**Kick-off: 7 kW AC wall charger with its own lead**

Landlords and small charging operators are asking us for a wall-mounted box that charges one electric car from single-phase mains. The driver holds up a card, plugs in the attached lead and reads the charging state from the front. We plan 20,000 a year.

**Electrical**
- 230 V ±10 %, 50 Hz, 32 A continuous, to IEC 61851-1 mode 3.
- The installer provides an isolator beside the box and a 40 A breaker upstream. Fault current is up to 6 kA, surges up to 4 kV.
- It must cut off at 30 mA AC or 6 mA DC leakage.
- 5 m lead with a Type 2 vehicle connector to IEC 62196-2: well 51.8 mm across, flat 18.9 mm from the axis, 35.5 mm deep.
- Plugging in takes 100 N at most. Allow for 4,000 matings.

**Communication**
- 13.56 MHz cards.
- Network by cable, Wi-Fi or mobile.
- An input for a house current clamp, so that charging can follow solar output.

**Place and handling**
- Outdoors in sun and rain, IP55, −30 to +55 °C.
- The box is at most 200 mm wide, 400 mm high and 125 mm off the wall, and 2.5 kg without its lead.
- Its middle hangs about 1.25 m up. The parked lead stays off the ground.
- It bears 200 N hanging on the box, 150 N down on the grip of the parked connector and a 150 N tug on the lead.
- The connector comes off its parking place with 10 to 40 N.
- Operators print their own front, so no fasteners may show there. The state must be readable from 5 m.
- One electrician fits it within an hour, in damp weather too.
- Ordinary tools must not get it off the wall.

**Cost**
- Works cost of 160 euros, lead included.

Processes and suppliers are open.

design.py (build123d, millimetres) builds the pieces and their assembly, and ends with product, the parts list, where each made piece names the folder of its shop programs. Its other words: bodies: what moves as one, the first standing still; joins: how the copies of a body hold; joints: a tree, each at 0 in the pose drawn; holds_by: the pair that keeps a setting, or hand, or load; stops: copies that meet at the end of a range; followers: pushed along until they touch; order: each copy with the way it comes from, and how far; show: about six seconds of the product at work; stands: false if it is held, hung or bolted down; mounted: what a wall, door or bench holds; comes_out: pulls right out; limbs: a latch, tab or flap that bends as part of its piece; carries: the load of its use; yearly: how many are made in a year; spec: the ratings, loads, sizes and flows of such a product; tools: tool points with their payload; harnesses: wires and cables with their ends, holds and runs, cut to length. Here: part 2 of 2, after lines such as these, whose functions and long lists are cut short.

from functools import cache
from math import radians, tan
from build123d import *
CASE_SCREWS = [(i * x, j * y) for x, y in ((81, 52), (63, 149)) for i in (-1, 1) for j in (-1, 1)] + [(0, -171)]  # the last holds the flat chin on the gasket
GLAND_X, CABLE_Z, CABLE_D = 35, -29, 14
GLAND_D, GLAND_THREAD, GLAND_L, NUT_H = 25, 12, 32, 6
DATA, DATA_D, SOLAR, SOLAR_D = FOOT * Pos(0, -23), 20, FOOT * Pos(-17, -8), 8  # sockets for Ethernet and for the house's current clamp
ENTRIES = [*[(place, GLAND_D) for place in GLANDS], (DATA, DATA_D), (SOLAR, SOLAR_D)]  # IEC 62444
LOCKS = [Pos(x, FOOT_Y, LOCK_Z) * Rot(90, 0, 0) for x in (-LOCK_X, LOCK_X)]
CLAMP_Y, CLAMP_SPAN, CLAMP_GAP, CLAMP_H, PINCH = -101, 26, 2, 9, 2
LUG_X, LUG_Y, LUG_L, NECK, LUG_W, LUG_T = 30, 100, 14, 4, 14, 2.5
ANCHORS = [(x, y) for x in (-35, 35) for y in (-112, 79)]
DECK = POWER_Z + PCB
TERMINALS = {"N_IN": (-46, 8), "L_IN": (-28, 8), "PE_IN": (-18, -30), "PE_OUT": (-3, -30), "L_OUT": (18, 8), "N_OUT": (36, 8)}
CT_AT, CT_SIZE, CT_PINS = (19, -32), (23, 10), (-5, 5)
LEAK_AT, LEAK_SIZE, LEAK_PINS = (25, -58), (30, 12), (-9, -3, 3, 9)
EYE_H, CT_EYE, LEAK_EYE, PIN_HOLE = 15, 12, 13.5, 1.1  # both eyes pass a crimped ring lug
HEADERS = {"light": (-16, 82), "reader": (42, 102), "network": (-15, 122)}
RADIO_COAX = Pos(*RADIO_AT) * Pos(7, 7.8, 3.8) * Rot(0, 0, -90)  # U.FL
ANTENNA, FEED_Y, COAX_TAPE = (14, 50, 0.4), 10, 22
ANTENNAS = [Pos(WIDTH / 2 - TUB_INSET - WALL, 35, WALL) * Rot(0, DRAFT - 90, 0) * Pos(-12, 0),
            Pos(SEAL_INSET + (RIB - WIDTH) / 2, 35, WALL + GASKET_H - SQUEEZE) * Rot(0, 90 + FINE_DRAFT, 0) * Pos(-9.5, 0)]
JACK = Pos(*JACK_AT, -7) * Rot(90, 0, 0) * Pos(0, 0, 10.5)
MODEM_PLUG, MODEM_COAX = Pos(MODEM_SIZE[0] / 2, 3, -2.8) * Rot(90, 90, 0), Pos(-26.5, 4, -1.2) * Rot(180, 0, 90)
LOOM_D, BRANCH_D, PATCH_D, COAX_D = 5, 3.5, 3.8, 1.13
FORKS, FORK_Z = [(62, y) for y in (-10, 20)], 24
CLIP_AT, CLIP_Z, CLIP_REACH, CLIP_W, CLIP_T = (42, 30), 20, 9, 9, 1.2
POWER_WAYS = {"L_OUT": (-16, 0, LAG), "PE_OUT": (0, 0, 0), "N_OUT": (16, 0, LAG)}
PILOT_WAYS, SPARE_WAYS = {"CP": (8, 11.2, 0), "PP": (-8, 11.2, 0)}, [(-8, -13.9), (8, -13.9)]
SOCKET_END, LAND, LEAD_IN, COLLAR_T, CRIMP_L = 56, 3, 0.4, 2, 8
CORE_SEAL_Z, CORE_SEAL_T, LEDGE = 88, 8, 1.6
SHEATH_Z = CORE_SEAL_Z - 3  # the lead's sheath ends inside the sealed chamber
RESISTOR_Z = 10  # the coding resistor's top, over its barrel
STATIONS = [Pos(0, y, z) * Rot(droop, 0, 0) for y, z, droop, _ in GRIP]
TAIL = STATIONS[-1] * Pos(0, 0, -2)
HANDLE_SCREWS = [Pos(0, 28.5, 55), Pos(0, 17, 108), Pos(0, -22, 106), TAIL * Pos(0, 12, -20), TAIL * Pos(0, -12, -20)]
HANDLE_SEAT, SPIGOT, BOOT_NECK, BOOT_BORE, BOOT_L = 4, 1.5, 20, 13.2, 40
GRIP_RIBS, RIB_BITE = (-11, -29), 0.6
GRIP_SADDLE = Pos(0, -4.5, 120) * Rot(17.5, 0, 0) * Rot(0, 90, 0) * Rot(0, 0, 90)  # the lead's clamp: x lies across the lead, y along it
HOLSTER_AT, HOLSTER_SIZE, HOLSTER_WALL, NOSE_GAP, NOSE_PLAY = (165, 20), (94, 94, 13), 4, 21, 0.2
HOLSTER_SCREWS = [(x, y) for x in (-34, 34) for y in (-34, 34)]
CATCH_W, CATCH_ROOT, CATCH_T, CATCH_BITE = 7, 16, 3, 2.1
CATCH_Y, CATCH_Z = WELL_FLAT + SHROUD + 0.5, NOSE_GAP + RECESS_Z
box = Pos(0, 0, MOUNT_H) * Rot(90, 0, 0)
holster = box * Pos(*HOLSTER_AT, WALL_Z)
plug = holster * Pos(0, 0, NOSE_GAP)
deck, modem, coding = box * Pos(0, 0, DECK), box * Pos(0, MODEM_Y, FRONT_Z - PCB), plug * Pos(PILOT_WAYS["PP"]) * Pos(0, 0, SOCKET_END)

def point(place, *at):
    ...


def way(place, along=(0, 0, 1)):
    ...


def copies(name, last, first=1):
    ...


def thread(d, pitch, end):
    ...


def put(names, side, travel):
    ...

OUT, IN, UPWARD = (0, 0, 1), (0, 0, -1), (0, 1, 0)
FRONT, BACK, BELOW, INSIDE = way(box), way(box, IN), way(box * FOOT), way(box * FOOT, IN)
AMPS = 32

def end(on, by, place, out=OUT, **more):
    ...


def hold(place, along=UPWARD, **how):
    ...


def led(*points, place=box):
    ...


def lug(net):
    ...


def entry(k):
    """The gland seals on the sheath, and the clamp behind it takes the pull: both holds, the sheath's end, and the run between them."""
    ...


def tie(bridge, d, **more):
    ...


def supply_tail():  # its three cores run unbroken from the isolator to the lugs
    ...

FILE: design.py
def charging_lead():  # its four cores run unbroken from the box to the contacts, numbered alike at both ends of the sheath
    cores = {"1": ("L_OUT", "6 mm2 brown", AMPS), "2": ("PE_OUT", "6 mm2 green-yellow", 0), "3": ("N_OUT", "6 mm2 blue", AMPS), "4": ("CP", "0.5 mm2 white 600 V", 0.012)}
    holds, sheath, inward = entry(2)
    seal_z, boot_z, eye = CORE_SEAL_Z + CORE_SEAL_T / 2, BOOT_L / 2, DECK + EYE_H - 1
    holds |= {"seal": hold(plug * Pos(0, 0, seal_z), OUT, by="Core seal-1"), "ribs": hold(plug * TAIL * Pos(0, 0, GRIP_RIBS[1]), OUT, by="Right handle shell-1"),
              "boot": hold(plug * TAIL * Pos(0, 0, boot_z), OUT, by="Boot-1"), "grip": hold(plug * GRIP_SADDLE * Pos(0, 0, PINCH / 4), by="Cable clamp-3")}
    barrels = {f"car_{net}": end(name, "crimp", plug * Pos(at) * Pos(0, 0, SOCKET_END), drawn=name) for (net, at), name in zip((POWER_WAYS | PILOT_WAYS).items(), contacts[:4])}
    spread = {net: (32, [(0, 0, SHEATH_Z - 9), (x, y, SOCKET_END + lag + 9)]) for net, (x, y, lag) in POWER_WAYS.items()}
    spread["PE_OUT"] = 31.5, [(0, 0, SHEATH_Z - 4), (0, -5, SHEATH_Z - 10.5), (0, -5, SOCKET_END + 10.5), (0, 0, SOCKET_END + 4)]  # earth lies in a bow at both ends
    sensed = {net: (length, [*[(LEAK_AT[0] + side, LEAK_AT[1] + y, eye) for y in (-6, 8)], (TERMINALS[net][0], CT_AT[1] - 6, eye)])
              for net, length, side in (("L_OUT", 90, -3), ("N_OUT", 88, 3))}  # line through both sensors, neutral through one, earth through none
    return {"name": "Charging lead", "after": "Coding resistor-1", "holds": holds,
            "ends": {"sheath": sheath, **{net: lug(net) for net in POWER_WAYS}, "CP": {"board": "Power board-1", "ref": "J7", "after": "Ring lug-4"},
                     "car": hold(plug * Pos(0, 0, SHEATH_Z), IN, by="strip", body="connector"), **barrels, "coding": end("Coding resistor-1", "lead", coding * Pos(0, 0, RESISTOR_Z))},
            "runs": [["car", seal_z - SHEATH_Z, "seal", 28.5, "grip", 85, "ribs", boot_z - GRIP_RIBS[1], "boot"],
                     ["boot", 520, *led((175, -170, 230), (130, -260, 120), (60, -235, 0)), *inward],  # the last bight of a lead of 5 m; its four turns round the tub are left out
                     *[{"via": ["car", length, *led(*points, place=plug), f"car_{net}"], "dressed": True} for net, (length, points) in spread.items()],
                     ["car", 34, "car_CP"], ["coding", 34, *led((-5, 7, 75), place=plug), "car_PE_OUT"],
                     *[{"via": ["sheath", length, *led(*points), net], "dressed": True} for net, (length, points) in sensed.items()],
                     ["sheath", 100, *led((37, -76, -15), (24, -70, 0), (8, -60, -20)), "PE_OUT"], ["sheath", 55, *led((46, -68, -32)), "CP"]],
            "cables": [{"kind": "3x6 + 0.5 charging cable H07BZ5-F, EN 50620, XLPE 90 C, 5 m in all", "d": CABLE_D, "from": "sheath", "to": "car", "amps": AMPS}],
            "wires": [*[[net, f"sheath.{pin}", "CP.2" if net == "CP" else f"{net}.1", f"{core} XLPE", amps] for pin, (net, core, amps) in cores.items()],
                      *[[net, f"car.{pin}", f"car_{net}.1", f"{core} XLPE", amps] for pin, (net, core, amps) in cores.items()],
                      ["PE_OUT", "coding.1", "car_PE_OUT.1", "0.25 mm2 black", 0.01]]}  # crimped in with the earth core's strands


def cover_loom():  # plugs of 4, 7 and 5 ways can't be swapped; each pin goes to its like
    pins = {"light": [("+12V", "orange", 0.04), ("LED3>RED", "red", 0.013), ("LED4>GREEN", "green", 0.013), ("LED5>BLUE", "blue", 0.013)],
            "reader": [("+3V3", "red", 0.15), ("GND", "black", 0.15), ("RESET", "white", 0.001), ("MISO", "green", 0.001), ("MOSI", "blue", 0.001),
                       ("SCK", "yellow", 0.001), ("SELECT", "violet", 0.001)],
            "network": [("+12V", "orange", 0.2), ("GND", "black", 0.1), ("NET_RX>TX", "white", 0.001), ("NET_TX>RX", "grey", 0.001), ("GND", "black", 0.1)]}
    branches = [["reader", 82, *led((14, -30, 28), (46, -25, 26)), "fork1", FORKS[1][1] - FORKS[0][1], "fork2", 62, *led((62, 40, 24), (52, 50, 20), (42, 42, 16)), "clip"],
                ["light", 78, *led((10, 57, 29), (31, 57, 25)), "clip"], ["network", 82, *led((45, 88, 18)), "clip"],
                ["tie", 62, *led((8, 82, -8), (-12, 82, -16)), "to_light"], ["tie", 60, *led((26, 85, -6), (40, 100, -16)), "to_reader"],
                ["tie", 88, *led((14, 92, -6), (-12, 118, -14)), "to_network"]]
    return {"name": "Cover loom", "after": "Loom clip-1",
            "ends": {"light": {"board": "Light board-1", "ref": "J1"}, "reader": {"board": "Reader board-1", "ref": "J1"},
                     "network": end("Network module-1", "JST PH 5", modem * MODEM_PLUG),
                     **{f"to_{name}": {"board": "Power board-1", "ref": f"J{k}", "after": "Gasket-1"} for k, name in enumerate(HEADERS, 9)}},
            "holds": {**{f"fork{k}": hold(box * Pos(*at, FORK_Z), by="Front cover-1") for k, at in enumerate(FORKS, 1)},
                      "clip": hold(box * Pos(*CLIP_AT, CLIP_Z - CLIP_T - LOOM_D / 2), by="Loom clip-1"), "tie": tie("loom", LOOM_D, after="Gasket-1")},
            "runs": [*[{"via": branch, "cover": "tape"} for branch in branches],
                     {"via": ["clip", 175, *led((49, -8, 17), (38, -28, 9), (22, -6, -3)), "tie"], "cover": "grey sleeve"}],  # lets the cover lie open to the right of the tub
            "wires": [[net, f"to_{name}.{k}", f"{name}.{k}", f"AWG26 {colour}", amps] for name, rows in pins.items() for k, (net, colour, amps) in enumerate(rows, 1)]}


def patch_lead():  # its slack for the open cover lies in one turn over the guard
    return {"name": "Patch lead", "after": "Clamp screw-1", "holds": {"tie": tie("patch", PATCH_D)},
            "ends": {"socket": end("Data socket-1", "RJ45", box * DATA * Pos(0, 0, -GLAND_THREAD), IN), "module": end("Network module-1", "RJ45", modem * JACK, after="Gasket-1")},
            "runs": [["socket", 92, *led((-3, -55, -4)), "tie", 228, *led((3, 18, -5), (-22, 40, -4), (-45, 15, 0), (-18, -12, 6), (11, 16, 14)), "module"]],
            "cables": [{"kind": "Cat6 slim patch cable, 0.4 m", "d": PATCH_D, "from": "socket", "to": "module"}]}


def solar_lead():  # the socket's own leads, on pins 1 and 3
    return {"name": "Solar lead", "after": "Board screw-1",
            "ends": {"socket": end("Solar socket-1", "lead", box * SOLAR * Pos(0, 0, -GLAND_THREAD), IN), "block": {"board": "Power board-1", "ref": "J8"}},
            "runs": [{"via": ["socket", 55, *led((-15, -106, -11), (-12, -96, -26)), "block"], "cover": "twisted"}],
            "wires": [["HOUSE_IN", "socket.1", "block.1", "0.25 mm2 brown", 0.05], ["HOUSE_BIAS", "socket.3", "block.2", "0.25 mm2 blue", 0.05]]}


def antenna_leads():  # each antenna comes with its lead and plug
    radios = [("Wi-Fi", "Power board-1", deck * RADIO_COAX, "Board screw-1", [85, *led((48, 112, -30), (63, 90, -13))]),
              ("4G", "Network module-1", modem * MODEM_COAX, "Front screw-1", [64, *led((-55, 94, 20))])]
    for k, (name, radio, jack, after, run) in enumerate(radios, 1):
        feed = box * ANTENNAS[k - 1] * Pos(0, FEED_Y, ANTENNA[2] + COAX_D / 2)
        yield {"name": f"{name} lead", "after": after, "holds": {"tape": hold(feed * Pos(0, COAX_TAPE), by="tape", on=films[f"Antenna-{k}"])},
               "ends": {"radio": end(radio, "U.FL", jack, exit=way(jack, UPWARD)), "antenna": end(f"Antenna-{k}", "lead", feed, UPWARD)},
               "runs": [["radio", *run, "tape", COAX_TAPE, "antenna"]], "cables": [{"kind": "coax 50 ohm", "d": COAX_D, "from": "radio", "to": "antenna"}]}


# Gasket and core seal are of 30 Shore A; the tape is double-sided acrylic foam that seals by its bond
made = {
    "Front cover": ("PC V0", "#6e6e6e plastic"), "Rear tub": ("PC V0", "#2b2b2d plastic"), "Gasket": ("silicone", "#b8322a rubber"),
    "Window": ("PC", "#1e1e1e smoked plastic"), "Window tape": ("foam", "black foam"), "Diffuser": ("PC", "opal white plastic"),
    "Power board": ("FR4", "green"), "Light board": ("FR4", "green"), "Reader board": ("FR4", "green"), "Mains guard": ("PC V0", "grey plastic"),
    "Terminal": ("brass C260", "tin"), "Cable clamp": ("PA6-GF30 V0", "grey plastic"), "Wall plate": ("galvanised steel DX51D", "black paint"),
    "Holster": ("ASA", "#2b2b2d plastic"), "Contact carrier": ("PBT-GF30 V0", "black plastic"), "Retainer": ("PBT-GF30 V0", "black plastic"),
    "Power contact": ("phosphor bronze", "silver"), "Pilot contact": ("phosphor bronze", "silver"), "Core seal": ("silicone", "#b8322a rubber"),
    "Left handle shell": ("PC V0", "#6e6e6e plastic"), "Right handle shell": ("PC V0", "#6e6e6e plastic"), "Boot": ("rubber EPDM", "black rubber"),
}
pieces = {name: {"folder": name.lower().replace(" ", "_"), "material": material, "finish": finish} for name, (material, finish) in made.items()}
stainless, nylon = {"material": "stainless steel 304", "finish": "stainless steel"}, {"material": "PA6", "finish": "black plastic"}
rubber = {"material": "rubber EPDM", "finish": "black rubber"}
pieces |= {
    "Insert": {"bought": "INSERT M4x8"}, "Case screw": {"bought": "ISO7045 M4x10", **stainless},  # pin-hexalobular recess
    "Security screw": {"bought": "ISO7045 M4x10", **stainless},  # pin-hexalobular recess
    "Wall screw": {"bought": "ISO7045 M6x25", **stainless},  # pin-hexalobular recess; into M6 anchors, which are left out with the wall
    "Terminal screw": {"bought": "ISO7045 M4x8"}, "Spring washer": {"bought": "DIN137 M4"},  # the washer is drawn pressed flat
    "Front screw": {"bought": "TAPPING 2.9x9.5"}, "Board screw": {"bought": "TAPPING 2.9x9.5"}, "Retainer screw": {"bought": "TAPPING 2.9x9.5"},
    "Handle screw": {"bought": "TAPPING 2.9x13", **stainless}, "Guard screw": {"bought": "TAPPING 2.9x13"}, "Clamp screw": {"bought": "TAPPING 3.5x19"},
    "Clinch nut": {"bought": "CLINCH M4"}, "Power O-ring": {"bought": "ORING 7.5x1.5", **rubber}, "Pilot O-ring": {"bought": "ORING 3x1.5", **rubber},
    "Ring lug": {"bought": "crimp ring lug DIN 46234 4-6", "material": "copper", "finish": "tin"},
    "Gland": {"bought": "cable gland M25 x 1.5, IP68, for 11 to 17 mm", **nylon, **thread(GLAND_D, 1.5, -GLAND_THREAD)},
    "Locknut": {"bought": "gland locknut M25 x 1.5", **nylon, **thread(GLAND_D, 1.5, NUT_H)},
    "Data socket": {"bought": "RJ45 feed-through panel socket M20 x 1.5, IP67, with cap", **nylon, **thread(DATA_D, 1.5, -GLAND_THREAD)},
    "Data nut": {"bought": "locknut M20 x 1.5", **nylon, **thread(DATA_D, 1.5, NUT_H)},
    "Solar socket": {"bought": "sensor panel socket M8 x 1, IEC 61076-2-104, IP67, with cap and leads", **nylon, **thread(SOLAR_D, 1, -GLAND_THREAD)},
    "Solar nut": {"bought": "locknut M8 x 1", **nylon, **thread(SOLAR_D, 1, NUT_H)},
    "Gland washer": {"bought": "sealing washer 25 x 31 x 1.5", **rubber}, "Data washer": {"bought": "sealing washer 20 x 25 x 1.5", **rubber},
    "Solar washer": {"bought": "sealing washer 8 x 11 x 1.5", **rubber},
    "Vent membrane": {"bought": "self-adhesive ePTFE vent 10, IP67, on a PET backing", "material": "PET", "finish": "white plastic"},
    "Current transformer": {"bought": "current transformer 40 A 2000:1, board mount", **nylon, "grams": 14},
    "Leakage sensor": {"bought": "residual current sensor 30 mA AC 6 mA DC, 12 V 0.1 W, board mount", **nylon, "grams": 28},
    "Network module": {"bought": "4G and Ethernet module 12 V 2 W", "material": "FR4", "finish": "#1d4f8f plastic", "grams": 30},
    "Loom clip": {"bought": "nylon P-clip for 5 mm, hole 3.2", **nylon},
    "Coding resistor": {"bought": "metal film resistor 220 ohm 0.6 W, sleeved, with one flying lead", "finish": "blue plastic", "grams": 0.2},
    "Antenna": {"bought": "adhesive film antenna 50 x 14, with coax lead and U.FL plug", "material": "PET", "finish": "black plastic", "grams": 1},
}
CASE = len(CASE_SCREWS)
wall_screws = copies("Wall screw", len(ANCHORS + HOLSTER_SCREWS))
films = {"Antenna-1": "Rear tub-1", "Antenna-2": "Front cover-1", "Vent membrane-1": "Rear tub-1"}
inserts = copies("Insert", CASE + len(LOCKS))
rings = copies("Power O-ring", 3) + copies("Pilot O-ring", 2)
contacts = copies("Power contact", 3) + copies("Pilot contact", 2)
terminals, nuts, sensors = copies("Terminal", 6), copies("Clinch nut", 6), ["Current transformer-1", "Leakage sensor-1"]
connector = [
    {"put": ["Contact carrier-1"]}, put("@contacts", FRONT, 100), put(copies("Retainer screw", 2), FRONT, 70),
    put("Core seal-1", FRONT, 20), put("Left handle shell-1", [-1, 0, 0], 50),
    put("Cable clamp-3", [1, 0, 0], 50), put(copies("Clamp screw", 6, 5), [1, 0, 0], 50), put("Boot-1", [1, 0, 0], 40),
    put("Right handle shell-1", [1, 0, 0], 50), put(copies("Handle screw", len(HANDLE_SCREWS)), [1, 0, 0], 50),
]

product = {
    "name": "7 kW AC wall box charger",
    "yearly": 20000,
    "pieces": pieces,
    "bodies": {"box": [], "connector": [name for step in connector for name in step["put"] if name[0] != "@"] + contacts + rings + ["Retainer-1", "Coding resistor-1"]},
    "joins": [*[[name, "Front cover-1", "press"] for name in inserts[:CASE]], *[[name, "Rear tub-1", "press"] for name in inserts[CASE:]],  # heat set
              *[[nut, name, "press"] for nut, name in zip(nuts, terminals)],  # clinched: the brass flows into the nut's groove
              ["Core seal-1", "Contact carrier-1", "press"],  # squeezed in its seat, with the handle's rib behind it
              # Tape, antennas and vent are self-adhesive
              ["Window tape-1", "Front cover-1", "glue"], ["Window-1", "Window tape-1", "glue"], *[[*pair, "glue"] for pair in films.items()],
              *[[name, "Power board-1", "solder"] for name in terminals + sensors], ["Coding resistor-1", "Pilot contact-2", "crimp"]],
    "joints": [{"name": "draw", "type": "slide", "on": "box", "moves": "connector", "at": point(plug, 0, 0, 0), "axis": FRONT, "range": [0, 70],
                "comes_out": True, "holds_by": ["Holster-1", "Contact carrier-1"]}],  # held by the catch; once out, free to the lead's length
    "stops": [{"joint": "draw", "at": 0, "between": ["Right handle shell-1", "Holster-1"]}],
    "limbs": [{"name": "catch", "of": "Holster-1", "box": [[-CATCH_ROOT / 2 - 1, CATCH_Y - 3, HOLSTER_WALL + 0.2], [CATCH_ROOT / 2 + 1, CATCH_Y + 4.5, CATCH_Z + 5]],
               "at": point(holster, 0, CATCH_Y + CATCH_T / 2, HOLSTER_WALL), "axis": [-1, 0, 0], "range": [0, 4.2]}],
    "followers": [{"joint": "catch", "between": ["Holster-1", "Contact carrier-1"], "toward": -1}],
    "harnesses": [supply_tail(), charging_lead(), cover_loom(), patch_lead(), solar_lead(), *antenna_leads()],
    "order": [  # the groups are built, wired and sealed at the works; on site the case stays shut, and its tail goes to an isolator
        {"put": ["Wall plate-1", "Holster-1"]}, put(wall_screws, FRONT, 80),
        {"group": "cover", "steps": [
            {"put": ["Front cover-1"]}, put(inserts[:CASE], BACK, 20), put("Window tape-1", FRONT, 20), put("Window-1", FRONT, 20), put("Antenna-2", [1, 0, 0], 10),
            put("Diffuser-1", BACK, 50), put(["Light board-1", "Reader board-1", "Network module-1"], BACK, 50), put(copies("Front screw", 10), BACK, 50),
            put("Loom clip-1", BACK, 50), put("Front screw-11", BACK, 50)]},
        *[{"group": name, "steps": [{"put": [name]}, put(nut, BACK, 15)]} for name, nut in zip(terminals, nuts)],
        {"group": "board", "steps": [{"put": ["Power board-1"]}, *[put(f"@{name}", FRONT, 20) for name in terminals], put(sensors, FRONT, 20)]},
        *[{"group": name, "steps": [{"put": [name]}, put(seal, BACK, 35)]} for name, seal in zip(contacts, rings)],
        {"group": "contacts", "steps": [{"put": ["Retainer-1"]}, *[put(f"@{name}", BACK, 30) for name in contacts], put("Coding resistor-1", FRONT, 20)]},
        {"group": "connector", "steps": connector},  # boot and core seal are strung on the lead before it is crimped
        {"group": "case", "steps": [
            {"put": ["Rear tub-1"]}, put(inserts[CASE:], BELOW, 60), put("Vent membrane-1", INSIDE, 10), put("Antenna-1", FRONT, 40),
            put([*copies("Gland washer", 2), "Data washer-1", "Solar washer-1"], BELOW, 60), put([*copies("Gland", 2), "Data socket-1", "Solar socket-1"], BELOW, 60),
            put([*copies("Locknut", 2), "Data nut-1", "Solar nut-1"], INSIDE, 10),
            put("@board", FRONT, 70), put(copies("Board screw", 4), FRONT, 70), put(copies("Ring lug", 6), FRONT, 60),
            put("Mains guard-1", FRONT, 60), put(copies("Guard screw", 2), FRONT, 70), put(copies("Spring washer", 6), FRONT, 60),
            put(copies("Terminal screw", 6), FRONT, 60), put(copies("Cable clamp", 2), FRONT, 50), put(copies("Clamp screw", 4), FRONT, 50),
            put("Gasket-1", FRONT, 20), put("@cover", FRONT, 30), put(copies("Case screw", CASE), BACK, 70)]},
        {"put": ["@case"], "path": [[0, 0, LUG_L + 2], [0, -40, 0]]}, put(copies("Security screw", 2), BELOW, 60), put("@connector", FRONT, 50),
    ],
    "show": [{"light": True, "seconds": 1.5}, {"move": {"draw": 70}, "seconds": 2}, {"move": {"draw": 0}, "seconds": 2}, {"light": False, "seconds": 0.5}],
    "carries": [{"on": ["Rear tub-1"], "newtons": 200}],
    "stands": False,
    "mounted": ["Wall plate-1", "Holster-1", *wall_screws],
    # The 6 kA holds only behind the installer's 40 A breaker; the mass leaves out the lead
    "spec": {"volts": 230, "amps": AMPS, "hz": 50, "watts": 7000, "ka": 6, "bil_kv": 4, "watts_lost": 12, "cooling": "AN", "ip": "IP55", "grams": 2000,
             "mates": [["Contact carrier-1", "type 2 female"], *[["Rear tub-1", f"gland hole M{d}", point(box * place, 0, 0, 0), BELOW] for place, d in ENTRIES[:3]]],
             "loads": [{"on": "Right handle shell-1", "newtons": 150, "way": [0, 0, -1], "at": point(plug * STATIONS[4], 0, 0, 0)},
                       {"on": "Gland-2", "newtons": 150, "way": FRONT}],  # a hand on the parked connector, a tug on the lead
             "swap": {"pull": FRONT, "grip": "Right handle shell-1", "release": "catch", "live": False, "tools": False}},
}
